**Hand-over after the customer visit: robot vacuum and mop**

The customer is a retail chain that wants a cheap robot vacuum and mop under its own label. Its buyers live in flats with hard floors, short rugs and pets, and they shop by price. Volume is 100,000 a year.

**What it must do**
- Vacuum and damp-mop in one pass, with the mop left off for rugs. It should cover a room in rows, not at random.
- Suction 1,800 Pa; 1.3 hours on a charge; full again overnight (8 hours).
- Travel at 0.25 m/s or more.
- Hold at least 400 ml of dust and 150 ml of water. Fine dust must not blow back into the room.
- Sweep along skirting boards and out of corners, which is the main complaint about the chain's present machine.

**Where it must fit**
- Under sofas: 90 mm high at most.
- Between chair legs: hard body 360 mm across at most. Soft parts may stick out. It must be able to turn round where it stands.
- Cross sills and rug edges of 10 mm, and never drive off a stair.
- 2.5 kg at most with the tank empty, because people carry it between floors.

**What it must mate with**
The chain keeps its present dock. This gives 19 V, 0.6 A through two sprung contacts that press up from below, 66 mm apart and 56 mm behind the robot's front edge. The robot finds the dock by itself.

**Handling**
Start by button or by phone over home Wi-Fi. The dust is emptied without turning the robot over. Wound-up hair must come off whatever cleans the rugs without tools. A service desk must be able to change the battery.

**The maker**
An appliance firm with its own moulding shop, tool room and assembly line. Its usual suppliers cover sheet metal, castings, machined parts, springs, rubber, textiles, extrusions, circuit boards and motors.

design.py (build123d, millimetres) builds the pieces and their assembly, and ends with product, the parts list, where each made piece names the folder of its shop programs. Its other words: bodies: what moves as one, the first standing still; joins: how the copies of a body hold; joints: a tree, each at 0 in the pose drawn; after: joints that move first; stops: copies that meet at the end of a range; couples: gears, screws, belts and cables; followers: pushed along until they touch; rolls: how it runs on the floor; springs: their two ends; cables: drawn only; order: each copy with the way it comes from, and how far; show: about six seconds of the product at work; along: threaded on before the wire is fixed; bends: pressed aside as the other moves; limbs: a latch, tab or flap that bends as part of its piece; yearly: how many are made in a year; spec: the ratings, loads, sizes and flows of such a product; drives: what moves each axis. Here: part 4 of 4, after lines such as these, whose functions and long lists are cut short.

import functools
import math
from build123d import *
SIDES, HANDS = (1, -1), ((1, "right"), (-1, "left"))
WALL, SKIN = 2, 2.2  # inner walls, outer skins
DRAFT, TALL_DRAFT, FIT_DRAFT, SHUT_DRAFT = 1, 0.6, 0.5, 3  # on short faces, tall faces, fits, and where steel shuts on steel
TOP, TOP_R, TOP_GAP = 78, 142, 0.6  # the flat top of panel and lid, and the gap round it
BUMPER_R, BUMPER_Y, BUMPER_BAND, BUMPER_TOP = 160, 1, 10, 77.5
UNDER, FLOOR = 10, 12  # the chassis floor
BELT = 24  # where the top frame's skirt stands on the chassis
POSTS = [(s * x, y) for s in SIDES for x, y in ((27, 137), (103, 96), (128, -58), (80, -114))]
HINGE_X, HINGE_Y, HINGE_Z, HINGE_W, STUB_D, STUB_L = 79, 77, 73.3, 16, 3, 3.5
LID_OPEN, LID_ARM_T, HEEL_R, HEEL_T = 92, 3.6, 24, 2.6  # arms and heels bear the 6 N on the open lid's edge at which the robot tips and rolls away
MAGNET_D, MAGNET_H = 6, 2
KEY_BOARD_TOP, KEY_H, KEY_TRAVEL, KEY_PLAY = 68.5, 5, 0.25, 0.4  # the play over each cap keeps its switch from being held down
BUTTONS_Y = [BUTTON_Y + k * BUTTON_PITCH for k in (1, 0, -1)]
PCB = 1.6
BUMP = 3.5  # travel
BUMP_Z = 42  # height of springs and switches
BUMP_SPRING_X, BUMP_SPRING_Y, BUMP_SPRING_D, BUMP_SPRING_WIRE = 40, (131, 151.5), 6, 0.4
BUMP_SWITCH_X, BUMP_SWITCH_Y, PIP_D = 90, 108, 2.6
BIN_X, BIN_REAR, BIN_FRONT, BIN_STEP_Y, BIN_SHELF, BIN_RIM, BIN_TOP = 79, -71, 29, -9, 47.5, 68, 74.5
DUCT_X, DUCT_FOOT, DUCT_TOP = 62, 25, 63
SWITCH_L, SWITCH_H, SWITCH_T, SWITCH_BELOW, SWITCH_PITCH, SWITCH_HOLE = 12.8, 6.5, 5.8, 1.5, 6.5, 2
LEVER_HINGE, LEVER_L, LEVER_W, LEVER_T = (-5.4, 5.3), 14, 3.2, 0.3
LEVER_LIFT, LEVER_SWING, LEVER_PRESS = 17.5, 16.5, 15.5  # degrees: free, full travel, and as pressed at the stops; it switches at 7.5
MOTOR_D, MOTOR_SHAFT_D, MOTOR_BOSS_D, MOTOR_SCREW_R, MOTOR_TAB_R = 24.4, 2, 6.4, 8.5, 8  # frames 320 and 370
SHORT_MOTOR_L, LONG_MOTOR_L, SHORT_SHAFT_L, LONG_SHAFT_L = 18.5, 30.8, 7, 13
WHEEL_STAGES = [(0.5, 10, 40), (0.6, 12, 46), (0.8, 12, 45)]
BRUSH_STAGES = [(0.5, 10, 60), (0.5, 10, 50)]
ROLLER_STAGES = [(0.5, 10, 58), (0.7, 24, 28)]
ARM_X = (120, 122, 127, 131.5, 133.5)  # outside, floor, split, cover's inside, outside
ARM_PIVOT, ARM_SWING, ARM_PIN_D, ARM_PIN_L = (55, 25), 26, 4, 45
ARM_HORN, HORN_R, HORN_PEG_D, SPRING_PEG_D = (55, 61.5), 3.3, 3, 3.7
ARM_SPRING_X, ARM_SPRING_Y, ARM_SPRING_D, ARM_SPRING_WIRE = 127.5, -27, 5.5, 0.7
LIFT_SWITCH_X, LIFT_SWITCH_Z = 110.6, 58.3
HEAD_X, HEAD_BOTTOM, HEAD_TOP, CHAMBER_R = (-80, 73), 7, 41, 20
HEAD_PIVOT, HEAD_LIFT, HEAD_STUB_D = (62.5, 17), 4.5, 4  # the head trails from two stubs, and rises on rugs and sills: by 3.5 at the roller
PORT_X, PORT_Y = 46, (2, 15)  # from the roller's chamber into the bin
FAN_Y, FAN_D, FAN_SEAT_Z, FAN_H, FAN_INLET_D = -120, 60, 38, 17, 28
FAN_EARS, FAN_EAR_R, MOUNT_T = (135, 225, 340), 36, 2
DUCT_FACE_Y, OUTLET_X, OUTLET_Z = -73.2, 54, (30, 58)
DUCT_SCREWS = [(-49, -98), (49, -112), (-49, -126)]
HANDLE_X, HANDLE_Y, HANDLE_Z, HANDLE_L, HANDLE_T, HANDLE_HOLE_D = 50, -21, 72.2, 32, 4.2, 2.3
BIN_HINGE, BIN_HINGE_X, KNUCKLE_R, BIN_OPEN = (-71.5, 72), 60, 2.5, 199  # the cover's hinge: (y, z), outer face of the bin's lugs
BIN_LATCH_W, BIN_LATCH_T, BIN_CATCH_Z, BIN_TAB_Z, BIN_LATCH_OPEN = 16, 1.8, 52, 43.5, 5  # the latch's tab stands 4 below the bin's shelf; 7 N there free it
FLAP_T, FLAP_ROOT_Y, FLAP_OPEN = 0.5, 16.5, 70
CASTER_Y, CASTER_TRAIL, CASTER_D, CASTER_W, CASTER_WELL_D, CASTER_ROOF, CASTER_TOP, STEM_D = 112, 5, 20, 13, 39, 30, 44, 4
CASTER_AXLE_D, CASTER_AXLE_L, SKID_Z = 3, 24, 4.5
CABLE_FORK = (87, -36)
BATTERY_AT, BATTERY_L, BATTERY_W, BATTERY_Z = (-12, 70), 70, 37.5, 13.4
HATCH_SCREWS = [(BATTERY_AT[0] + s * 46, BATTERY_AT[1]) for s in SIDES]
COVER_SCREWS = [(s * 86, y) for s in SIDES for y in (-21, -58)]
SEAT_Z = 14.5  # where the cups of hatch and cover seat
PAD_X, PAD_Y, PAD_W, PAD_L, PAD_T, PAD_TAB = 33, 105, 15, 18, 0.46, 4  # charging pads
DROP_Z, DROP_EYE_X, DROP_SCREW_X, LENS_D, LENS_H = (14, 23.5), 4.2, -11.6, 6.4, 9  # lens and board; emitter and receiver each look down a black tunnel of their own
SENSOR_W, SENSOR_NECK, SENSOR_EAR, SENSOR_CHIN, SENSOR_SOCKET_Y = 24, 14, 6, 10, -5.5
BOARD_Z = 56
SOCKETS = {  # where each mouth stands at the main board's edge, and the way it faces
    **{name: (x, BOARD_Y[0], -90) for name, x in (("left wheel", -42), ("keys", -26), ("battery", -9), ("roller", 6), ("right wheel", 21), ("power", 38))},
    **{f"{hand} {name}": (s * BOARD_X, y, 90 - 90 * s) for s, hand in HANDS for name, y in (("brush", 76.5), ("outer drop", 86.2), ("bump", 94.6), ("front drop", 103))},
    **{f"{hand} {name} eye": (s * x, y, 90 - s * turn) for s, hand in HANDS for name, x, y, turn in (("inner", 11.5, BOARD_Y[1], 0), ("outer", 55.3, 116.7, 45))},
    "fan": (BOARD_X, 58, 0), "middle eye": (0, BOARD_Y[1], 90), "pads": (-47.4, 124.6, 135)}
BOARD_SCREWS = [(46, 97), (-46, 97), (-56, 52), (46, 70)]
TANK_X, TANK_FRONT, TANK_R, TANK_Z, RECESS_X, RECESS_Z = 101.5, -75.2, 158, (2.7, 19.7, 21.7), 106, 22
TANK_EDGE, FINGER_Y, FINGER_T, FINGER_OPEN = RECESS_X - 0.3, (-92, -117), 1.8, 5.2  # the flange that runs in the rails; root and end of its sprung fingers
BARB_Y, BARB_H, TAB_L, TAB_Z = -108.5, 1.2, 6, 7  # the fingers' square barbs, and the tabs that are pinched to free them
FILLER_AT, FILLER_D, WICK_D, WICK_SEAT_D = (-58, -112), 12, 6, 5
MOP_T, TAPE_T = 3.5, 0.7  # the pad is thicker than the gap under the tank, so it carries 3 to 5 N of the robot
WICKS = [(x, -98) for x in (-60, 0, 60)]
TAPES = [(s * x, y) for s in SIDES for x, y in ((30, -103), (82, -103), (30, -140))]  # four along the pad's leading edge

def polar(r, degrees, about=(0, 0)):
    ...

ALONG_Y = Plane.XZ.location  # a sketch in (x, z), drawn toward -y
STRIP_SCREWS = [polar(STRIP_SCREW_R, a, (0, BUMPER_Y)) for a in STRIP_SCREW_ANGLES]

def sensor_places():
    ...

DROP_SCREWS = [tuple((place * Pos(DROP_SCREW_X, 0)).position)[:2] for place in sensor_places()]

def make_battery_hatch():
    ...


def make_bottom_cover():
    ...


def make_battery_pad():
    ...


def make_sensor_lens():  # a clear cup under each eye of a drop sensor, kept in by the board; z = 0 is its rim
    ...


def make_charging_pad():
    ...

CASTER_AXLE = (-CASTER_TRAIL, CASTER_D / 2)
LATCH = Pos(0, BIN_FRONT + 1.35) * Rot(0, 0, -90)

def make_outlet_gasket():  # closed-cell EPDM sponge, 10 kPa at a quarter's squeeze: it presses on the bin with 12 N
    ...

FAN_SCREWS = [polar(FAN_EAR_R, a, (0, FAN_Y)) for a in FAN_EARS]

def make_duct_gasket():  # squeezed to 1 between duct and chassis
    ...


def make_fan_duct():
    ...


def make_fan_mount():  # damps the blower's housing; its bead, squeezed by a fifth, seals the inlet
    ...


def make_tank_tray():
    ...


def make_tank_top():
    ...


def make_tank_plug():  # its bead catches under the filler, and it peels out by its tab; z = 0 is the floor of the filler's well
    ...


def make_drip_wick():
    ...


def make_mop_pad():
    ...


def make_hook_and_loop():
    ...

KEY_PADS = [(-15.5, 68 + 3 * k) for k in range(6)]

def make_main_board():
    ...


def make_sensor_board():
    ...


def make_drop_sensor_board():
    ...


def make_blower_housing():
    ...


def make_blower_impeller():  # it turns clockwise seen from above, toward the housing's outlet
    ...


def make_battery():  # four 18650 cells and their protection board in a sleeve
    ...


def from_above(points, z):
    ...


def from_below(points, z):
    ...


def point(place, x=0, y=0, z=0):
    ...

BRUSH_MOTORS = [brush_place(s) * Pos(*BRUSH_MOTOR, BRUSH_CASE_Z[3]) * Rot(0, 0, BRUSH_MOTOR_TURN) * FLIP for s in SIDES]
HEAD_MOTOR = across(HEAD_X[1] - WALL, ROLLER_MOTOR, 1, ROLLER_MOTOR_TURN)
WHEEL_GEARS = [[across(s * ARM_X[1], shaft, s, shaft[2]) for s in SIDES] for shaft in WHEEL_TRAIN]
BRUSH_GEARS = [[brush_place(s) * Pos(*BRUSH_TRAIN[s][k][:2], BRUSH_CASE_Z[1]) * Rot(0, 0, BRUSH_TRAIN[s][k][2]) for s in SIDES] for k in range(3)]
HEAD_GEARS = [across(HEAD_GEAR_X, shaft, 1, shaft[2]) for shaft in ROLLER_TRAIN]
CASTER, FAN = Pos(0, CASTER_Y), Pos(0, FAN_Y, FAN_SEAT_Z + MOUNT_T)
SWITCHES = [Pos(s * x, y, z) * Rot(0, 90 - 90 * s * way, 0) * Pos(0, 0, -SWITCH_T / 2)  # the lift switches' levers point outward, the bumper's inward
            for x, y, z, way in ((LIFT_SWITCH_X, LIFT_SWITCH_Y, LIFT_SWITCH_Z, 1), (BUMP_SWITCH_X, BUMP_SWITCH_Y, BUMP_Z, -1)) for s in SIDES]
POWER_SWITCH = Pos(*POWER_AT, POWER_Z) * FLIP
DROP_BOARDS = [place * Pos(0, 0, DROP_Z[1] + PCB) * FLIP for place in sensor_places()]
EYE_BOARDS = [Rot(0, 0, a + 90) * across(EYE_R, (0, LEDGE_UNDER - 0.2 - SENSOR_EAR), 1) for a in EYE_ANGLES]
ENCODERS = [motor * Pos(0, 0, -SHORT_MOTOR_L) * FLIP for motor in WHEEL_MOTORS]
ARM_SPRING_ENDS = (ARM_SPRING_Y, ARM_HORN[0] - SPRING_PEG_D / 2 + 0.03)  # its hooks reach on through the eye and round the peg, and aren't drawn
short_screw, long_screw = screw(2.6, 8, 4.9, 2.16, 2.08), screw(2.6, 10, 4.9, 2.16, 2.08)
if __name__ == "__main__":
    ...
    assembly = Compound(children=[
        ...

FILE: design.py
        Pos(0, DUCT_FACE_Y, DUCT_FOOT) * Rot(TALL_DRAFT, 0, 0) * Pos(0, 4, -DUCT_FOOT) * ALONG_Y * make_outlet_gasket(),  # Outlet gasket-1
        Pos(0, 0, BELT) * make_duct_gasket(),  # Duct gasket-1
        Pos() * make_fan_duct(),  # Fan duct-1
        *[place * short_screw for place in from_above(DUCT_SCREWS, BELT + 8)],  # Duct screw
        FAN * Pos(0, 0, -MOUNT_T) * make_fan_mount(),  # Fan mount-1
        FAN * make_blower_housing(),  # Blower housing-1
        FAN * make_blower_impeller(),  # Blower impeller-1
        *[place * short_screw for place in from_above(FAN_SCREWS, FAN_SEAT_Z + MOUNT_T + 2)],  # Fan screw

        Pos() * make_tank_tray(),  # Tank tray-1
        Pos() * make_tank_top(),  # Tank top-1
        Pos(*FILLER_AT, TANK_Z[1] - 0.2) * make_tank_plug(),  # Tank plug-1
        *[place * make_drip_wick() for place in from_above(WICKS, 2)],  # Drip wick
        *[place * make_hook_and_loop() for place in from_above(TAPES, TANK_Z[0] - TAPE_T)],  # Hook tape
        Pos() * make_mop_pad(),  # Mop pad-1

        Pos(*BATTERY_AT, BATTERY_Z) * make_battery(),  # Battery-1
        Pos(*BATTERY_AT, FLOOR) * make_battery_pad(),  # Battery pad-1
        Pos() * make_battery_hatch(),  # Battery hatch-1
        Pos() * make_bottom_cover(),  # Bottom cover-1
        *[place * short_screw for place in from_below(HATCH_SCREWS + COVER_SCREWS, SEAT_Z - WALL)],  # Cover screw
        *[Pos(s * PAD_X, PAD_Y, UNDER) * make_charging_pad() for s in SIDES],  # Charging pad
        Pos(0, 0, BOARD_Z) * make_main_board(),  # Main board-1
        *[place * short_screw for place in from_above(BOARD_SCREWS, BOARD_Z + PCB)],  # Main board screw
        *[place * Pos(s * DROP_EYE_X, 0, DROP_Z[0] + LENS_H) * make_sensor_lens() for place in sensor_places() for s in SIDES],  # Sensor lens
        *[place * make_drop_sensor_board() for place in DROP_BOARDS],  # Drop sensor board
        *[place * short_screw for place in from_above(DROP_SCREWS, DROP_Z[1] + PCB)],  # Sensor screw
        *[place * make_sensor_board() for place in EYE_BOARDS],  # Sensor board
    ])


# ======================================================================== the product

def copies(name, *numbers):
    """Copies by number; a pair (first, last) stands for a run of them."""
    return [f"{name}-{k}" for n in numbers for k in (range(n[0], n[1] + 1) if isinstance(n, tuple) else [n])]


def nth(k, *names):
    return [f"{name}-{k}" for name in names]


def share(name, k, each):
    """The copies that belong to the k-th of several like groups."""
    return copies(name, (each * (k - 1) + 1, each * k))


def made(material, finish, *names, **more):
    return {name: {"folder": name.lower().replace(" ", "_"), "material": material, "finish": finish, **more} for name in names}


def standard(size, *names):
    return {name: {"bought": size} for name in names}


def unit(bought, *parts, **more):
    """A bought unit; each part is (name, material, finish, grams), and the first carries the threads."""
    return {name: {"bought": bought, "material": material, "finish": finish, "grams": grams, **(more if k == 0 else {})} for k, (name, material, finish, grams) in enumerate(parts)}


def motor(name, bought, grams, shaft_grams):
    threads = [{"male": False, "d": 2, "pitch": 0.4, "from": [s * MOTOR_SCREW_R, 0, 0], "to": [s * MOTOR_SCREW_R, 0, -3]} for s in SIDES]
    return unit(bought, (name, "steel", "zinc steel", grams), (name + " shaft", "steel", "steel", shaft_grams), threads=threads)


def hinge(name, on, at, axis, **more):
    return {"name": name, "type": "hinge", "on": on, "moves": name, "at": list(at), "axis": list(axis), **more}


def slide(name, at, axis, travel, **more):
    return {"name": name, "type": "slide", "on": "body", "moves": name, "at": list(at), "axis": list(axis), "range": [0, travel], **more}


def gearing(stages, shafts):
    """Couples from the output back to the motor; each shaft is (joint, the copy that carries its teeth)."""
    return [{"follows": b, "drive": a, "ratio": -wheel / pinion, "between": [b_copy, a_copy]} for (_, pinion, wheel), (a, a_copy), (b, b_copy) in zip(stages[::-1], shafts, shafts[1:])]


def put(names, way=None, travel=30, **more):
    return {"put": [names] if isinstance(names, str) else names, **({"from": list(way), "travel": travel} if way else {}), **more}


def group(name, *steps):
    return {"group": name, "steps": list(steps)}


X, Y, Z, BACK, DOWN = (1, 0, 0), (0, 1, 0), (0, 0, 1), (0, -1, 0), (0, 0, -1)
GREY, BLACK, TOP_BLACK, KEY_BLACK, DARK, WHITE = "#48484b plastic", "#1e1e1e plastic", "#2f2f2f plastic", "#2f2f33 plastic", "#181818 plastic", "#eeeae0 plastic"
KEYS = [("front button", "Round cap-1"), ("middle button", "Middle cap-1"), ("rear button", "Round cap-2")]
SIDE_COPIES = [(k, s, hand, hand.title()) for k, (s, hand) in enumerate(HANDS, 1)]


def wheel_module_steps(k, s, hand, title):
    out, inward = (s, 0, 0), (-s, 0, 0)
    return [group(f"{hand} wheel motor", put(nth(k, "Wheel motor", "Wheel motor shaft")), put(f"Motor pinion-{k}", out, 10), put(f"Encoder board-{k}", inward, 10), put(f"Encoder magnet-{k}", inward, 10)),
            group(f"{hand} wheel", put(f"Wheel hub-{k}"), put(f"Tyre-{k}", in_place="poured")),  # the tyre is injected over the hub
            group(f"{hand} arm cover", put(f"{title} arm cover-1"), put(f"Short bush-{k}", inward, 10)),
            group(f"{hand} arm", put(f"{title} arm case-1"), put(f"Wheel bush-{k}", inward, 15), put(nth(k, "Wheel gear pin", "Second gear pin"), out, 20), put(f"@{hand} wheel motor", inward, 40),
                  put(share("Motor screw", k, 2), out, 20), put(nth(k, "Wheel output gear", "Wheel first gear"), out), put(f"Wheel second gear-{k}", out, 20), put(f"@{hand} arm cover", out, 20),
                  put(share("Arm screw", k, 3), out, 20), put(f"@{hand} wheel", inward, 35), put(f"Wheel screw-{k}", inward, 20)),
            group(f"{hand} wheel module", put(f"{title} wheel housing-1"), put(nth(k, "Microswitch case", "Microswitch lever"), DOWN, 50), put(f"@{hand} arm", DOWN, 55),
                  put(f"Arm pin-{k}", out, 50), put(f"Arm spring-{k}", Z, 15)),
            put(f"@{hand} wheel module", Z, 75), put(share("Housing screw", k, 4), Z, 60)]


def brush_drive_steps(k, hand):
    return [group(f"{hand} brush motor", put(nth(k, "Brush motor", "Brush motor shaft")), put(f"Motor pinion-{k + 2}", DOWN, 10)),
            group(f"{hand} brush cover", put(f"Brush cover-{k}"), put(f"@{hand} brush motor", Z, 15), put(share("Motor screw", k + 2, 2), DOWN, 10)),
            group(f"{hand} brush drive", put(f"Brush case-{k}"), put(nth(k, "Brush gear pin", "Brush bush"), Z, 20), put(f"Brush output gear-{k}", Z), put(f"Brush idler gear-{k}", Z, 20), put(f"@{hand} brush cover", Z, 15)),
            put(f"@{hand} brush drive", Z, 70), put(share("Brush case screw", k, 3), Z, 55)]


def brush_steps(k, hand):
    return [group(f"{hand} brush", put(f"Brush hub-{k}"), put(share("Bristle tuft", k, 3), in_place="poured")),  # the tufts lie in the mould first, and the hub is injected round them
            put(f"Felt washer-{k}", DOWN, 15), put(f"@{hand} brush", DOWN, 15), put(f"Brush screw-{k}", DOWN, 15)]


def lead(d, colour, *points, start="body"):
    """A cable through points; its first one lies on the body `start`."""
    ways = [(Vector(b) - Vector(a)).normalized() for a, b in zip(points[:1] + points[:-1], points[1:] + points[-1:])]
    return {"d": d, "finish": f"{colour} plastic", "through": [[start if k == 0 else "body", [round(v, 2) for v in p], [round(v, 2) for v in way]] for k, (p, way) in enumerate(zip(points, ways))]}


def plugged(name, along=0, reach=3):
    """The last two points of a lead: before a socket of the main board, and in its mouth."""
    x, y, facing = SOCKETS[name]
    mouth = polar(along, facing + 90, (x, y))
    return [(*polar(r, facing, mouth), BOARD_Z + PCB + 2.4) for r in (reach, -0.9)]


def loom(d, colours, terminals, way, socket, along=0, reach=3, beside=Z, start="body"):
    """Leads that run side by side, each from its terminal along one way to a socket of the main board."""
    shifts = [(k - (len(colours) - 1) / 2) * d for k in range(len(colours))]
    return [lead(d, colour, terminal, *[tuple(Vector(p) + Vector(beside) * shift) for p in way], *plugged(socket, along + shift, reach), start=start) for colour, terminal, shift in zip(colours, terminals, shifts)]


def sided(s, *points):
    return [(s * x, y, z) for x, y, z in points]


def rim(s, z, *points):
    """Points round the front wall, each as (radius, degrees from straight ahead)."""
    return [(*polar(r, 90 - s * a), z) for r, a in points]


def sensor_lead(place, socket_y, way, socket):
    """A bundle from the socket on the back of a sensor board to its own socket on the main board."""
    return lead(1.6, "white", *[point(place, 0, socket_y, -z) for z in (3.4, 6.5)], *way, *plugged(socket, reach=3.5))


def side_cables(k, s, hand):
    wheel, x = f"{hand} wheel", abs(SOCKETS[f"{hand} wheel"][0])
    front_drop, outer_drop = DROP_BOARDS[2 * k - 2:2 * k]
    return [
        *loom(0.8, ("red", "grey", "black"), [point(ENCODERS[k - 1], 11.4, y, PCB + 1.5) for y in (-2, 0, 2)],
              sided(s, (97.5, 30.5, 53), (92.5, 27.5, 58.5), (87.3, 32, 61.5), (84, 38.5, 62), (74, 41, 62), (x + 8, 39.5, 60.5)), wheel, 1.5, start=f"{hand} arm"),
        *[lead(1, "yellow", point(SWITCHES[k - 1], pin, -4.8, SWITCH_T / 2), *sided(s, (LIFT_SWITCH_X + pin - 1.5, 23 - n, 59.5), (101, 21.5 - n, 62), (92, 22 - n, 63.5), (87.5 - n, 28, 64.5), (85.5 - n, 38.5, 64.5), (74, 43 + n, 64.5), (x + 5, 41.5 + n, 62.5)),
               *plugged(wheel, -4.4 + 1.25 * n)) for n, pin in enumerate((-5.08, 0))],
        *[lead(1, "yellow", point(SWITCHES[k + 1], pin, -4.8, SWITCH_T / 2), *sided(s, (BUMP_SWITCH_X - pin - 0.5, 99, 43.5), (83, 94 + 1.2 * n, 53), (73, 94 + 1.2 * n, 59)), *plugged(f"{hand} bump", s * (1.25 * n - 0.6))) for n, pin in enumerate((-5.08, 0))],
        *[lead(1.2, colour, tab := point(BRUSH_MOTORS[k - 1], 0, side * MOTOR_TAB_R, -SHORT_MOTOR_L - 2.5), (tab[0] + s * 1.5, tab[1] - 1, 52.5), *sided(s, (68 + side, 89, 52.5 + side), (68 + side, 81, 56)), *plugged(f"{hand} brush", -s * side, 4))
          for side, colour in zip(SIDES, PAIR[::s])],
        sensor_lead(front_drop, 0, sided(s, (58, 124, 40), (68, 117, 50), (71.5, 108, 57.5)), f"{hand} front drop"),
        sensor_lead(outer_drop, 0, sided(s, (114, 75, 39), (104, 78, 47), (90, 85.5, 54.5), (74, 87, 60)), f"{hand} outer drop"),
        sensor_lead(EYE_BOARDS[2 - s], SENSOR_SOCKET_Y, [*rim(s, 56, (136, 25.5), (138, 21)), *rim(s, 59.5, (142.5, 17.5), (146.3, 12), (142, 7))], f"{hand} inner eye"),
        sensor_lead(EYE_BOARDS[2 - 2 * s], SENSOR_SOCKET_Y, sided(s, (108, 75, 57), (98, 81, 59), (90, 98, 63), (78, 114, 64), (66, 122, 63)), f"{hand} outer eye"),
    ]


# Rails: 14.4 V from the battery through a 4 A slow fuse and the 6 A power switch, to the bridges, the brush switches and the blower; they draw 2.1 A, and a stall is cut off in 0.2 s;
#   3.3 V, 1 A from the step-down converter, to controller, gyroscope, Wi-Fi, encoders and sensors;
#   19 V from the dock's pads to the charger chip, which gives 0.47 A and 16.8 V by itself, wakes a flat pack, and feeds the controller meanwhile. Switched off, nothing hangs on the pack.
# Wheel motors: a DRV8870 bridge each (limit 0.7 A), red and black, 28 AWG; the encoder's four cores are the grey lead between them. Lift switches: yellow pairs to the same plugs.
# Side brush motors (0.7 A) and roller motor (2 A): a MOSFET and a shunt each, red and black pairs. Blower (1.1 A): its own driver, red and black, with PWM blue and speed yellow.
#   Red is plus, on pin 1. It goes to the plus tab of the roller motor and the right brush motor, and to the minus tab of the left one, so that both brushes sweep inward.
# Drop sensors (four cores) and obstacle sensors with their dock receivers (five): a white bundle each, plugged at both ends, one core to a contact. Bumper switches: yellow pairs.
# Buttons and lamp: three grey twin leads, long enough to plug with the top frame held 70 above. The battery's white lead is its thermistor's. The power switch cuts all drives.
# A lead of several cores is drawn as one line, and the keyed plugs in the boards' sockets aren't drawn
PAIR = ("red", "black")
CABLES = [
    *[cable for k, s, hand, _ in SIDE_COPIES for cable in side_cables(k, s, hand)],
    *loom(1.6, ("black", "white", "red"), [(-16, 51.4, z) for z in (39.4, 41, 42.6)], [(-17, 48, 41), (-22, 44.5, 37), (-36, 44, 36), (-43, 44, 42.5), (-36, 43, 49), (-20, 41, 50), (-11, 39.5, 55)], "battery"),
    *[lead(1.2, colour, tab := point(HEAD_MOTOR, 0, side * MOTOR_TAB_R, -LONG_MOTOR_L - 2.5), (33, tab[1] - 1.5 + side, tab[2] + 1), (28, 44 - side, 43 - side), (14, 41 - side, 50), (7 - side, 40, 56.5), *plugged("roller", -side), start="head")
      for side, colour in zip(SIDES, PAIR)],
    *loom(1.2, (*PAIR, "blue", "yellow"), [point(FAN, 14, 0, FAN_H + 3.2 + 1.2 * k) for k in range(4)],
          [(24, FAN_Y, 62), (55, -108, 58), (80, -88, 55), (87, -66, 55), (*CABLE_FORK, 55.5), (87, 10, 56), (87, 33, 56.5), (80, 44, 57.5), (70, 48.5, 58.5), (67.5, 55, 60)], "fan"),
    *[lead(1.6, "red", point(POWER_SWITCH, tab, 0, -16), point(POWER_SWITCH, tab, -1, -24), (96 + n, -60, 53), (86.8 + n, -49, 63), *[(CABLE_FORK[0] + 0.85 * (n - 1), CABLE_FORK[1] + dy, 66) for dy in (-4, 4)], (86 + n, 10, 67.5), (85.5 + n, 33, 67.5), (76, 39 + n, 67.3), (47, 38.5 + n, 65),
           *plugged("power", 2.5 * (n - 1))) for n, tab in ((0, 0), (2, 5))],
    *loom(1.2, ("grey",) * 3, [(*pad, KEY_BOARD_TOP - PCB) for pad in KEY_PADS[::2]], [(-18, 78, 63.5), (-26, 83, 63.5), (-37, 80, 63.5), (-41, 68, 65), (-39, 54, 66), (-36, 43, 65.5), (-30, 39.5, 62.5)], "keys"),
    sensor_lead(EYE_BOARDS[2], SENSOR_SOCKET_Y, [(3, 135, 51), (9, 135, 47), (14, 138, 52), (10, 139, 58.5), (4, 137, 61)], "middle eye"),
    lead(1.2, "red", (PAD_X, PAD_Y + 8, FLOOR + PAD_T), (PAD_X - 1, PAD_Y + 8, 22), (20, 106, 42), (-20, 104, 50), (-42, 123, 51), (-50, 131.5, 54), *plugged("pads", -1)),
    lead(1.2, "black", (-PAD_X, PAD_Y + 8, FLOOR + PAD_T), (-PAD_X - 1, PAD_Y + 8, 22), (-42, 117, 44), (-49, 123, 50.5), (-54, 129, 54), *plugged("pads", 1)),
]

product = {
    "name": "Robot vacuum and mop",
    "yearly": 100000,
    "pieces": {
        **made("ABS", GREY, "Top frame", "Bumper"),
        **made("ABS", TOP_BLACK, "Front panel", "Lid"),
        **made("PC", KEY_BLACK, "Button surround", "Round cap", "Middle cap"),
        **made("PC", DARK, "Light guide", "Bumper window"),
        **made("ABS", BLACK, "Chassis", "Sensor retainer", "Bumper strip", "Battery hatch", "Bottom cover", "Right wheel housing", "Left wheel housing", "Right arm case", "Left arm case", "Right arm cover",
               "Left arm cover", "Wheel hub", "Brush case", "Brush cover", "Roller housing", "Roller gear cover", "Roller guard", "Roller core", "Roller drive cap", "Roller idle cap",
               "Fan duct", "Filter frame", "Bin cover", "Bin handle", "Tank tray", "Tank top"),
        **made("PC", "clear", "Dust bin", "Sensor lens"),
        **made("acetal (POM)", WHITE, "Wheel first gear", "Wheel output gear", "Brush output gear", "Roller output gear", "Idle block"),
        **made("PA6", WHITE, "Wheel second gear", "Brush idler gear", "Roller idler gear"),
        **made("acetal (POM)", BLACK, "Caster fork", "Caster roller"),
        **made("TPU", BLACK, "Brush hub"),
        **made("TPE", "black rubber", "Tyre", "Roller blade"),
        **made("rubber EPDM", "black rubber", "Fan mount", "Inlet gasket", "Inlet flap", "Intake lip"),
        **made("silicone", "grey rubber", "Tank plug"),
        **made("foam", "black foam", "Outlet gasket", "Duct gasket", "Cover gasket", "Filter gasket", "Filter sponge", "Battery pad"),
        **made("felt", "grey felt", "Felt washer", "Drip wick"),
        **made("fabric", "#b9c0c6 fabric", "Filter mesh", "Mop pad"),
        **made("brass C360", "brass", "Motor pinion"),
        **made("brass C260", "nickel", "Charging pad", set=True),
        **made("cold-heading steel C10C", "zinc steel", "Caster stem"),
        **made("stainless steel 304", "stainless steel", "Arm spring", "Bumper spring"),
        **made("FR4", "green", "Main board", "Button board", "Sensor board", "Drop sensor board", "Encoder board"),
        **standard("TAPPING 2.6x8", "Button board screw", "Housing screw", "Arm screw", "Wheel screw", "Brush screw", "Sensor screw", "Gear cover screw", "Duct screw", "Fan screw", "Cover screw", "Main board screw"),
        **standard("TAPPING 2.6x10", "Frame screw", "Brush case screw"),
        **standard("TAPPING 2.2x9.5", "Strip screw"),
        **standard("ISO7045 M2x4", "Motor screw"),  # set with locking varnish, which isn't drawn
        **standard("ISO2338 2x12", "Wheel gear pin"),
        **standard("ISO2338 2x14", "Second gear pin", "Brush gear pin", "Roller gear pin"),
        **standard(f"ISO2338 {CASTER_AXLE_D}x{CASTER_AXLE_L}", "Caster axle"),
        **standard(f"ISO2338 {ARM_PIN_D}x{ARM_PIN_L}", "Arm pin"),
        **standard("DIN6799 3.2", "Caster clip"),
        **standard(f"MAGNET {MAGNET_D}x{MAGNET_H}", "Magnet"),
        **motor("Wheel motor", "brushed DC motor 320, 12 V, 5600 rpm, 0.7 A stalled, knurled shaft, rear shaft for the encoder", 30, 0.75),
        **motor("Brush motor", "brushed DC motor 320, 12 V, 5600 rpm, 0.7 A stalled, knurled shaft", 30, 0.65),
        **motor("Roller motor", "brushed DC motor 370, 12 V, 9000 rpm, 2 A stalled, knurled shaft", 51, 1.1),
        **unit("brushless DC motor with 60 mm centrifugal blower, 14.4 V 15 W, 16000 rpm, 1800 Pa, driver and speed signal built in",
               ("Blower housing", "pbt", BLACK, 112), ("Blower impeller", "pa6", WHITE, 12)),
        **unit("lithium-ion pack of four 18650 cells, 14.4 V 3.2 Ah, with protection board and thermistor", ("Battery", "lithium-ion cells", "#2a5db0 plastic", 202)),
        **unit("lever microswitch 12.8 x 5.8, lever 14, 1 A 30 V, solder pins", ("Microswitch case", "pbt", BLACK, 0.52), ("Microswitch lever", "stainless steel 301", "stainless steel", 0.12)),
        **unit("tactile switch 6 x 6 x 5, surface mount, 1.6 N", ("Key body", "pa6", BLACK, 0.25), ("Key plunger", "pom", "grey plastic", 0.03)),
        **unit("miniature snap-in rocker switch KCD11, 1-pole, 6 A", ("Power switch housing", "pa66", BLACK, 1.4), ("Power switch rocker", "pa66", BLACK, 0.5)),
        **unit("grooved pin 2 x 8, round head, steel, ISO 8746", ("Handle pin", "mild steel", "zinc steel", 0.25)),
        **unit("grooved pin 2 x 8, round head, ISO 8746", ("Cover pin", "mild steel", "zinc steel", 0.25)),
        **unit("thread-forming screw for plastics 2.6 x 6, pan head with 10 mm flange", ("Head screw", "mild steel", "zinc steel", 0.8),
               threads=[{"male": True, "d": 2.6, "pitch": -0.9, "from": [0, 0, 0], "to": [0, 0, -6]}]),
        **unit("sintered bronze bush 7 x 10 x 5", ("Brush bush", "sintered bronze", "bronze", 1.3)),
        **unit("steel pin 3 x 16, grooved over 6.5 at one end", ("Roller pin", "mild steel", "steel", 0.9)),
        **unit("sintered bronze bush 8 x 12 x 8", ("Wheel bush", "sintered bronze", "bronze", 3.3)),
        **unit("sintered bronze bush 8 x 12 x 4", ("Short bush", "sintered bronze", "bronze", 1.7)),
        **unit("sintered bronze bush 5 x 8 x 3", ("Roller bush", "sintered bronze", "bronze", 0.6)),
        **unit("encoder magnet disc 13 x 2 x 2.4, bonded ferrite, 6 poles", ("Encoder magnet", "ferrite", "dark grey plastic", 1)),
        **unit("tuft of nylon bristles 0.2 x 51", ("Bristle tuft", "nylon bristles", "#262628 plastic", 0.3), flexible=True),
        **unit("nylon strip brush on a T foot, 132 long", ("Bristle strip", "nylon bristles", "#c9c9c9 plastic", 2.5)),
        **unit("pleated HEPA filter medium H11, 118 x 47 x 7.5", ("HEPA pleats", "paper", "white", 5)),
        **unit("self-adhesive hook tape 20 mm", ("Hook tape", "fabric", "black fabric", 0.25)),
    },
    "bodies": {
        "body": ["Chassis-1"],
        **{name: parts for k, s, hand, title in SIDE_COPIES for name, parts in {
            f"{hand} arm": [f"{title} arm case-1", f"{title} arm cover-1", *nth(k, "Wheel bush", "Short bush", "Wheel motor", "Encoder board"), *share("Arm screw", k, 3), *share("Motor screw", k, 2), *nth(k, "Wheel gear pin", "Second gear pin")],
            f"{hand} wheel": nth(k, "Wheel output gear", "Wheel hub", "Tyre", "Wheel screw"),
            f"{hand} second gear": nth(k, "Wheel second gear"),
            f"{hand} first gear": nth(k, "Wheel first gear"),
            f"{hand} wheel rotor": nth(k, "Wheel motor shaft", "Motor pinion", "Encoder magnet"),
            f"{hand} brush": nth(k, "Brush output gear", "Brush hub", "Brush screw") + share("Bristle tuft", k, 3),
            f"{hand} brush idler": nth(k, "Brush idler gear"),
            f"{hand} brush rotor": [f"Brush motor shaft-{k}", f"Motor pinion-{k + 2}"],
            f"{hand} lift switch": nth(k, "Microswitch lever"),
            f"{hand} bump switch": nth(k + 2, "Microswitch lever")}.items()},
        "head": nth(1, "Roller housing", "Roller gear cover", "Roller motor", "Roller bush", "Roller gear pin", "Idle block", "Roller guard", "Intake lip", "Inlet gasket")
        + ["Short bush-3"] + share("Motor screw", 5, 2) + copies("Gear cover screw", (1, 3)),
        "roller": nth(1, "Roller output gear", "Roller core", "Roller drive cap", "Roller idle cap", "Roller pin") + copies("Roller blade", 1, 2) + copies("Bristle strip", 1, 2),
        "roller idler": ["Roller idler gear-1"],
        "roller rotor": ["Roller motor shaft-1", "Motor pinion-5"],
        "fan": ["Blower impeller-1"],
        "caster swivel": nth(1, "Caster fork", "Caster stem", "Caster clip", "Caster axle"),
        "caster roller": ["Caster roller-1"],
        "bumper": nth(1, "Bumper", "Bumper window", "Bumper strip") + copies("Strip screw", (1, len(STRIP_SCREWS))),
        "lid": ["Lid-1", *copies("Magnet", 3, 4)],
        "bin": nth(1, "Dust bin", "Inlet flap", "Filter frame", "HEPA pleats", "Filter sponge", "Filter mesh", "Filter gasket") + copies("Cover pin", 1, 2),
        "bin cover": ["Bin cover-1", "Cover gasket-1", *copies("Handle pin", 1, 2)],
        "handle": ["Bin handle-1"],
        "tank": nth(1, "Tank tray", "Tank top", "Tank plug", "Mop pad") + copies("Drip wick", (1, 3)) + copies("Hook tape", (1, len(TAPES))),
        **{name: [cap, f"Key plunger-{k}"] for k, (name, cap) in enumerate(KEYS, 1)},
        "power switch": ["Power switch rocker-1"],
    },
    "joins": [
        *[join for k, s, hand, title in SIDE_COPIES for join in [
            *[[name, f"{title} arm case-1", "press"] for name in nth(k, "Wheel bush", "Wheel gear pin", "Second gear pin")],
            *[[f"{name}-{k}", f"Wheel motor shaft-{k}", "press"] for name in ("Motor pinion", "Encoder magnet")],
            [f"Arm pin-{k}", f"{title} wheel housing-1", "press"], [f"Microswitch case-{k}", f"{title} wheel housing-1", "snap"],
            [f"Short bush-{k}", f"{title} arm cover-1", "press"], [*nth(k, "Encoder board", "Wheel motor"), "solder"], [*nth(k, "Tyre", "Wheel hub"), "overmould"],
            [f"Motor pinion-{k + 2}", f"Brush motor shaft-{k}", "press"], *[[*nth(k, name, "Brush case"), "press"] for name in ("Brush gear pin", "Brush bush")],
            *[[f"Brush hub-{k}", tuft, "overmould"] for tuft in share("Bristle tuft", k, 3)],
            [f"Charging pad-{k}", "Chassis-1", "stake"],  # its two tabs are folded over, not upset
            [f"Handle pin-{k}", "Bin cover-1", "press"], [f"Cover pin-{k}", "Dust bin-1", "press"], [f"Magnet-{k}", "Top frame-1", "glue"], [f"Magnet-{k + 2}", "Lid-1", "glue"]]],
        *[[tape, "Tank tray-1", "glue"] for tape in copies("Hook tape", (1, len(TAPES)))],
        *[[tape, "Mop pad-1", "sew"] for tape in copies("Hook tape", (1, len(TAPES)))],  # the pad clings to the hooks by its loops, and peels off for washing
        *[[*nth(1, a, b), "press"] for a, b in (("Roller bush", "Roller gear cover"), ("Roller gear pin", "Roller housing"), ("Roller pin", "Roller idle cap"), ("Caster stem", "Caster fork"))],
        ["Tank plug-1", "Tank top-1", "press"],  # a soft bung, which the fingers pull out to fill the tank
        ["Motor pinion-5", "Roller motor shaft-1", "press"], ["Short bush-3", "Roller housing-1", "press"],
        *[[wick, "Tank tray-1", "press"] for wick in copies("Drip wick", (1, 3))],  # squeezed by a sixth
        *[[*nth(1, a, b), "snap"] for a, b in (("Front panel", "Top frame"), ("Power switch housing", "Chassis"), ("Roller guard", "Roller housing"), ("Intake lip", "Roller guard"),
                                              ("Caster clip", "Caster stem"), ("Caster axle", "Caster fork"))],
        *[[*nth(1, a, b), "weld"] for a, b in (("Bumper window", "Bumper"), ("Tank top", "Tank tray"))],  # by ultrasound; the energy directors melt away and aren't drawn
        *[[*nth(1, a, b), "glue"] for a, b in (("HEPA pleats", "Filter frame"), ("Filter mesh", "Filter frame"), ("Filter gasket", "Filter frame"), ("Inlet gasket", "Roller housing"), ("Inlet flap", "Dust bin"),
                                              ("Outlet gasket", "Fan duct"), ("Cover gasket", "Bin cover"), ("Duct gasket", "Chassis"), ("Battery pad", "Battery hatch"), ("Roller drive cap", "Roller core"), ("Roller idle cap", "Roller core"))],
        *[[f"Key body-{k}", "Button board-1", "solder"] for k in (1, 2, 3)],
        *[[cap, f"Key plunger-{k}", "rests"] for k, (_, cap) in enumerate(KEYS, 1)],
    ],
    "joints": [
        *[joint for k, s, hand, title in SIDE_COPIES for joint in [
            hinge(f"{hand} arm", "body", (s * ARM_X[2], *ARM_PIVOT), X, range=[0, ARM_SWING], lifted=True),
            *[hinge(f"{hand} {name}", f"{hand} arm", point(places[k - 1]), X) for name, places in zip(("wheel", "second gear", "first gear", "wheel rotor"), WHEEL_GEARS)],
            *[hinge(f"{hand} {name}", "body", point(places[k - 1]), Z) for name, places in zip(("brush", "brush idler", "brush rotor"), BRUSH_GEARS)],
            *[hinge(f"{hand} {name} switch", "body", point(SWITCHES[n - 1], *LEVER_HINGE, SWITCH_T / 2), (0, 0, -s * way), range=[0, LEVER_SWING]) for name, n, way in (("lift", k, 1), ("bump", k + 2, -1))]]],
        hinge("head", "body", (0, *HEAD_PIVOT), (-1, 0, 0), range=[0, HEAD_LIFT], holds_by="load"),  # the floor lifts it, and its weight brings it back
        *[hinge(name, "head", point(place), X) for name, place in zip(("roller", "roller idler", "roller rotor"), HEAD_GEARS)],
        hinge("fan", "body", point(FAN, z=FAN_H), Z),
        hinge("caster swivel", "body", point(CASTER, z=CASTER_ROOF), Z),
        hinge("caster roller", "caster swivel", point(CASTER, 0, *CASTER_AXLE), X),
        slide("bumper", (0, BUMPER_R, BUMP_Z), BACK, BUMP),  # it also yaws about one lug and sways, so that a knock at one side presses that side's lever 2.2, of the 1.4 that trip it
        hinge("lid", "body", (0, HINGE_Y, HINGE_Z), (-1, 0, 0), range=[0, LID_OPEN], holds_by="hand"),  # magnets keep it shut, and its weight keeps it open
        slide("bin", (0, HANDLE_Y, BIN_SHELF), Z, 70, comes_out=True, holds_by="hand", after={"lid": LID_OPEN}),  # its weight, the outlet gasket's friction and the lid keep it in
        hinge("bin cover", "bin", (0, *BIN_HINGE), X, range=[0, BIN_OPEN], holds_by="hand", after={"lid": LID_OPEN, "bin": 70, "bin latch": BIN_LATCH_OPEN}),
        hinge("handle", "bin cover", (0, HANDLE_Y, HANDLE_Z), (-1, 0, 0), range=[0, 180], holds_by="hand", after={"lid": LID_OPEN}),
        slide("tank", (0, TANK_FRONT, TANK_Z[1]), BACK, 85, comes_out=True, holds_by=["Tank top-1", "Chassis-1"], after={f"{hand} tank finger": FINGER_OPEN for _, hand in HANDS}),
        *[slide(name, (0, y, TOP), DOWN, KEY_TRAVEL, range=[-KEY_PLAY, KEY_TRAVEL]) for (name, _), y in zip(KEYS, BUTTONS_Y)],  # only the cap rises through its play, not the plunger
        hinge("power switch", "body", point(POWER_SWITCH, z=0.75), Y, range=[0, 22]),
    ],
    "stops": [
        *[{"joint": f"{hand} arm", "at": at, "between": [f"{title} arm case-1", f"{title} wheel housing-1"]} for _, _, hand, title in SIDE_COPIES for at in (0, ARM_SWING)],
        *[{"joint": "bumper", "at": at, "between": ["Bumper strip-1", "Chassis-1"]} for at in (0, BUMP)],
        {"joint": "lid", "at": 0, "between": ["Lid-1", "Top frame-1"]}, {"joint": "lid", "at": LID_OPEN, "between": ["Lid-1", "Top frame-1"]},
        {"joint": "head", "at": 0, "between": ["Roller housing-1", "Chassis-1"]}, {"joint": "head", "at": HEAD_LIFT, "between": ["Roller housing-1", "Top frame-1"]},
        {"joint": "bin cover", "at": 0, "between": ["Cover gasket-1", "Dust bin-1"]}, {"joint": "bin cover", "at": BIN_OPEN, "between": ["Bin cover-1", "Dust bin-1"]},
        {"joint": "bin", "at": 0, "between": ["Dust bin-1", "Bottom cover-1"]},
        *[{"joint": "handle", "at": at, "between": ["Bin handle-1", "Bin cover-1"]} for at in (0, 180)],
        {"joint": "tank", "at": 0, "between": ["Tank top-1", "Chassis-1"]},
        *[stop for k, (name, cap) in enumerate(KEYS, 1) for stop in ({"joint": name, "at": -KEY_PLAY, "between": [cap, "Button surround-1"]}, {"joint": name, "at": KEY_TRAVEL, "between": nth(k, "Key plunger", "Key body")})],
    ],
    "couples": [
        *[couple for k, s, hand, title in SIDE_COPIES for couple in [
            *gearing(WHEEL_STAGES, list(zip([f"{hand} {name}" for name in ("wheel", "second gear", "first gear", "wheel rotor")], nth(k, "Wheel output gear", "Wheel second gear", "Wheel first gear", "Motor pinion")))),
            *gearing(BRUSH_STAGES, [(f"{hand} brush", f"Brush output gear-{k}"), (f"{hand} brush idler", f"Brush idler gear-{k}"), (f"{hand} brush rotor", f"Motor pinion-{k + 2}")])]],
        *gearing(ROLLER_STAGES, [("roller", "Roller output gear-1"), ("roller idler", "Roller idler gear-1"), ("roller rotor", "Motor pinion-5")]),
    ],
    "limbs": [
        *[{"name": f"{hand} tank finger", "of": "Tank top-1", "at": [s * (TANK_EDGE - FINGER_T / 2), FINGER_Y[0], TANK_Z[1] + 1], "axis": [0, 0, -s], "range": [0, FINGER_OPEN],
           "box": [[x, y, z] for x, y, z in zip(sorted((s * (TANK_EDGE - FINGER_T - 1), s * (TANK_EDGE + 2))), (FINGER_Y[1] - 0.5, FINGER_Y[0]), (TAB_Z - 0.2, TANK_Z[2] + 0.2))]} for s, hand in HANDS],
        {"name": "bin latch", "of": "Bin cover-1", "at": point(LATCH, -BIN_LATCH_T, 0, BIN_RIM), "axis": list(X), "range": [0, BIN_LATCH_OPEN], "after": {"lid": LID_OPEN, "bin": 70},
         "box": [[-BIN_LATCH_W / 2 - 1, BIN_FRONT - 0.5, BIN_TAB_Z - 0.5], [BIN_LATCH_W / 2 + 1, BIN_FRONT + 4, BIN_RIM - 0.1]]},
        {"name": "inlet flap", "of": "Inlet flap-1", "at": [0, FLAP_ROOT_Y, BIN_SHELF + WALL + FLAP_T], "axis": [-1, 0, 0], "range": [0, FLAP_OPEN],
         "box": [[-PORT_X - 3, PORT_Y[0] - 3, -0.2], [PORT_X + 3, FLAP_ROOT_Y, FLAP_T + 0.2]]},
    ],
    "bends": [["Inlet gasket-1", "Dust bin-1"]],
    "followers": [{"joint": f"{hand} {name}", "between": [copy, other], "toward": -1} for k, s, hand, title in SIDE_COPIES for name, copy, other in (
        ("lift switch", f"Microswitch lever-{k}", f"{title} arm case-1"), ("bump switch", f"Microswitch lever-{k + 2}", "Bumper-1"))],

    "springs": [spring for k, s, hand, title in SIDE_COPIES for spring in (
        {"copy": f"Arm spring-{k}", "from": ["body", [s * ARM_SPRING_X, ARM_SPRING_ENDS[0], ARM_HORN[1]]], "to": [f"{hand} arm", [s * ARM_SPRING_X, ARM_SPRING_ENDS[1], ARM_HORN[1]]]},
        {"copy": f"Bumper spring-{k}", "from": ["body", [s * BUMP_SPRING_X, BUMP_SPRING_Y[0], BUMP_Z]], "to": ["bumper", [s * BUMP_SPRING_X, BUMP_SPRING_Y[1], BUMP_Z]]})],
    "rolls": {"along": list(Y), "wheels": [["right wheel", "Tyre-1"], ["left wheel", "Tyre-2"], ["caster roller", "Caster roller-1"]]},
    "drives": [
        *[{"joint": f"{hand} wheel", "by": nth(k, "Wheel motor", "Wheel motor shaft"), "rated": 0.08, "peak": 0.4, "speed": 500} for k, _, hand, _ in SIDE_COPIES],
        *[{"joint": f"{hand} brush", "by": nth(k, "Brush motor", "Brush motor shaft"), "rated": 0.04, "peak": 0.2, "speed": 960} for k, _, hand, _ in SIDE_COPIES],
        {"joint": "roller", "by": nth(1, "Roller motor", "Roller motor shaft"), "rated": 0.022, "peak": 0.12, "speed": 6600},
        {"joint": "fan", "by": nth(1, "Blower housing", "Blower impeller"), "rated": 0.006, "peak": 0.012, "speed": 96000},
    ],
    "cables": CABLES,
    "order": [
        put("Chassis-1"), put(copies("Charging pad", 1, 2), DOWN, 15), put(nth(1, "Power switch housing", "Power switch rocker"), DOWN, 25),
        put(copies("Sensor lens", (1, 8)), Z, 60), put(copies("Drop sensor board", (1, 4)), Z, 50), put(copies("Sensor screw", (1, 4)), Z, 50), put(copies("Sensor board", (1, 5)), Z, 50),
        group("caster roller", put("Caster roller-1"), put("Caster axle-1", X, 25)),
        group("caster", put("Caster fork-1"), put("Caster stem-1", DOWN, 45), put("@caster roller", DOWN, 20)),
        put("@caster", DOWN, 45), put("Caster clip-1", (-1, 0, 0), 12),
        *[step for side in SIDE_COPIES for step in wheel_module_steps(*side)],
        *[step for k, _, hand, _ in SIDE_COPIES for step in brush_drive_steps(k, hand)],
        group("roller motor", put(nth(1, "Roller motor", "Roller motor shaft")), put("Motor pinion-5", X, 10)),
        group("gear cover", put("Roller gear cover-1"), put("Roller bush-1", (-1, 0, 0), 10)),
        group("head", put("Roller housing-1"), put(["Short bush-3", "Roller gear pin-1"], X, 20), put("@roller motor", (-1, 0, 0), 18), put(share("Motor screw", 5, 2), X, 20),
              put("Roller output gear-1", X, 25), put("Roller idler gear-1", X, 15), put("@gear cover", X, 10), put(copies("Gear cover screw", (1, 3)), X, 15), put("Inlet gasket-1", Z, 15)),
        put("@head", Z, 70), put(copies("Head screw", 1, 2), Z, 55),
        put("Bottom cover-1", DOWN, 15), put(copies("Cover screw", (3, 6)), DOWN, 20),
        group("duct", put("Fan duct-1"), put("Outlet gasket-1", Y, 10)),
        put("Duct gasket-1", Z, 50), put("@duct", Z, 50), put(copies("Duct screw", (1, 3)), Z, 50), put("Fan mount-1", Z, 40), put(nth(1, "Blower housing", "Blower impeller"), Z, 35), put(copies("Fan screw", (1, 3)), Z, 40),
        *[put(nth(k, "Microswitch case", "Microswitch lever"), Z, 35) for k in (3, 4)], put(copies("Bumper spring", 1, 2), Z, 35),
        put("Main board-1", Z, 20), put(copies("Main board screw", (1, 4)), Z, 25), put("Sensor retainer-1", Z, 30),
        group("hatch", put("Battery hatch-1"), put("Battery pad-1", Z, 10)),
        put("Battery-1", DOWN, 55), put("@hatch", DOWN, 20), put(copies("Cover screw", 1, 2), DOWN, 25),  # its plug goes through the window first, and is mated while the top is open
        group("keys", put("Button board-1"), *[put(nth(k, "Key body", "Key plunger"), Z, 10) for k in (1, 2, 3)]),
        group("top", put("Top frame-1"), put(copies("Magnet", 1, 2), Z, 10), put("@keys", DOWN, 55), put(copies("Button board screw", 1, 2), DOWN, 55)),
        put("@top", Z, 50), put(copies("Frame screw", (1, len(POSTS))), DOWN, 70),
        group("filter", put("Filter frame-1"), put("HEPA pleats-1", Y, 15), put("Filter sponge-1", Y, 10), put("Filter mesh-1", Y, 10), put("Filter gasket-1", BACK, 10)),
        group("bin cover", put("Bin cover-1"), put("Cover gasket-1", DOWN, 30), put("Bin handle-1", Z, 10), *[put(f"Handle pin-{k}", (s, 0, 0), 40) for k, s, _, _ in SIDE_COPIES]),
        group("bin", put("Dust bin-1"), put("Inlet flap-1", Z, 25), put("@filter", Z, 60), put("@bin cover", Z, 30), *[put(f"Cover pin-{k}", (-s, 0, 0), 30) for k, s, _, _ in SIDE_COPIES]),
        put("@bin", Z, 70), put([cap for _, cap in KEYS] + ["Light guide-1"], Z, 12), put("Button surround-1", Z, 10),
        group("lid", put("Lid-1"), put(copies("Magnet", 3, 4), DOWN, 25)),
        put("@lid", Z, 30), put("Front panel-1", Z, 15),
        group("bumper", put("Bumper-1"), put("Bumper window-1", BACK, 30)),
        put("@bumper", Y, 160), put("Bumper strip-1", DOWN, 25), put(copies("Strip screw", (1, len(STRIP_SCREWS))), DOWN, 25),
        group("roller", put("Roller core-1"), put(copies("Roller blade", 1, 2) + copies("Bristle strip", 1, 2), X, 140), put("Roller drive cap-1", X, 15),
              *[put(name, (-1, 0, 0), 20) for name in nth(1, "Roller idle cap", "Roller pin", "Idle block")]),
        put("@roller", path=[[-4.5, 0, 0], [0, 0, -45]]),
        group("guard", put("Roller guard-1"), put("Intake lip-1", DOWN, 25)),
        put("@guard", DOWN, 25),
        *[step for k, _, hand, _ in SIDE_COPIES for step in brush_steps(k, hand)],
        group("tank", put("Tank tray-1"), put(copies("Drip wick", (1, 3)), Z, 25), put("Tank top-1", Z, 10), put("Tank plug-1", Z, 10), put(copies("Hook tape", (1, len(TAPES))), DOWN, 10), put("Mop pad-1", DOWN, 10)),
        put("@tank", BACK, 90),
    ],
    "show": [
        {"move": {"middle button": KEY_TRAVEL}, "seconds": 0.2},
        {"move": {"middle button": 0}, "light": True, "seconds": 0.2},
        {"move": {"roll": 400, "right brush": 1440, "left brush": -1440, "roller": -2880, "fan": -7200, "inlet flap": FLAP_OPEN, "head": HEAD_LIFT}, "seconds": 2.2, "steady": True},
        {"move": {"bumper": BUMP}, "seconds": 0.2},
        {"move": {"bumper": 0, "roll": 250, "right brush": 2160, "left brush": -2160, "roller": -4320, "fan": -10800, "head": 0}, "seconds": 1.1},
        {"move": {"lid": LID_OPEN, "inlet flap": 0}, "seconds": 0.9},
        {"move": {"handle": 90, "right tank finger": FINGER_OPEN, "left tank finger": FINGER_OPEN}, "seconds": 0.4},
        {"move": {"bin": 70, "tank": 85}, "seconds": 0.9},
        {"move": {"handle": 0, "bin latch": BIN_LATCH_OPEN}, "seconds": 0.3},
        {"move": {"bin cover": 110}, "seconds": 0.6},
    ],
    "spec": {"size": [None, None, TOP], "grams": 2200, "volts": 14.4, "watts": 24, "run_hours": 1.3,
             # The air is sucked, and the filter lies between these two passages. The water, about 2 ml a minute, seeps through the wicks and has no open passage
             "flows": [{"of": "air", "bar": 0.018, "in": [0, sum(PORT_Y) / 2, HEAD_TOP - 3], "out": [0, -40, 40], "open": {"inlet flap": FLAP_OPEN}, "bore": 10},
                       {"of": "air", "bar": 0.018, "in": [0, DUCT_FACE_Y - 6, 44], "out": [0, FAN_Y, FAN_SEAT_Z - 6], "bore": 8}]},
}
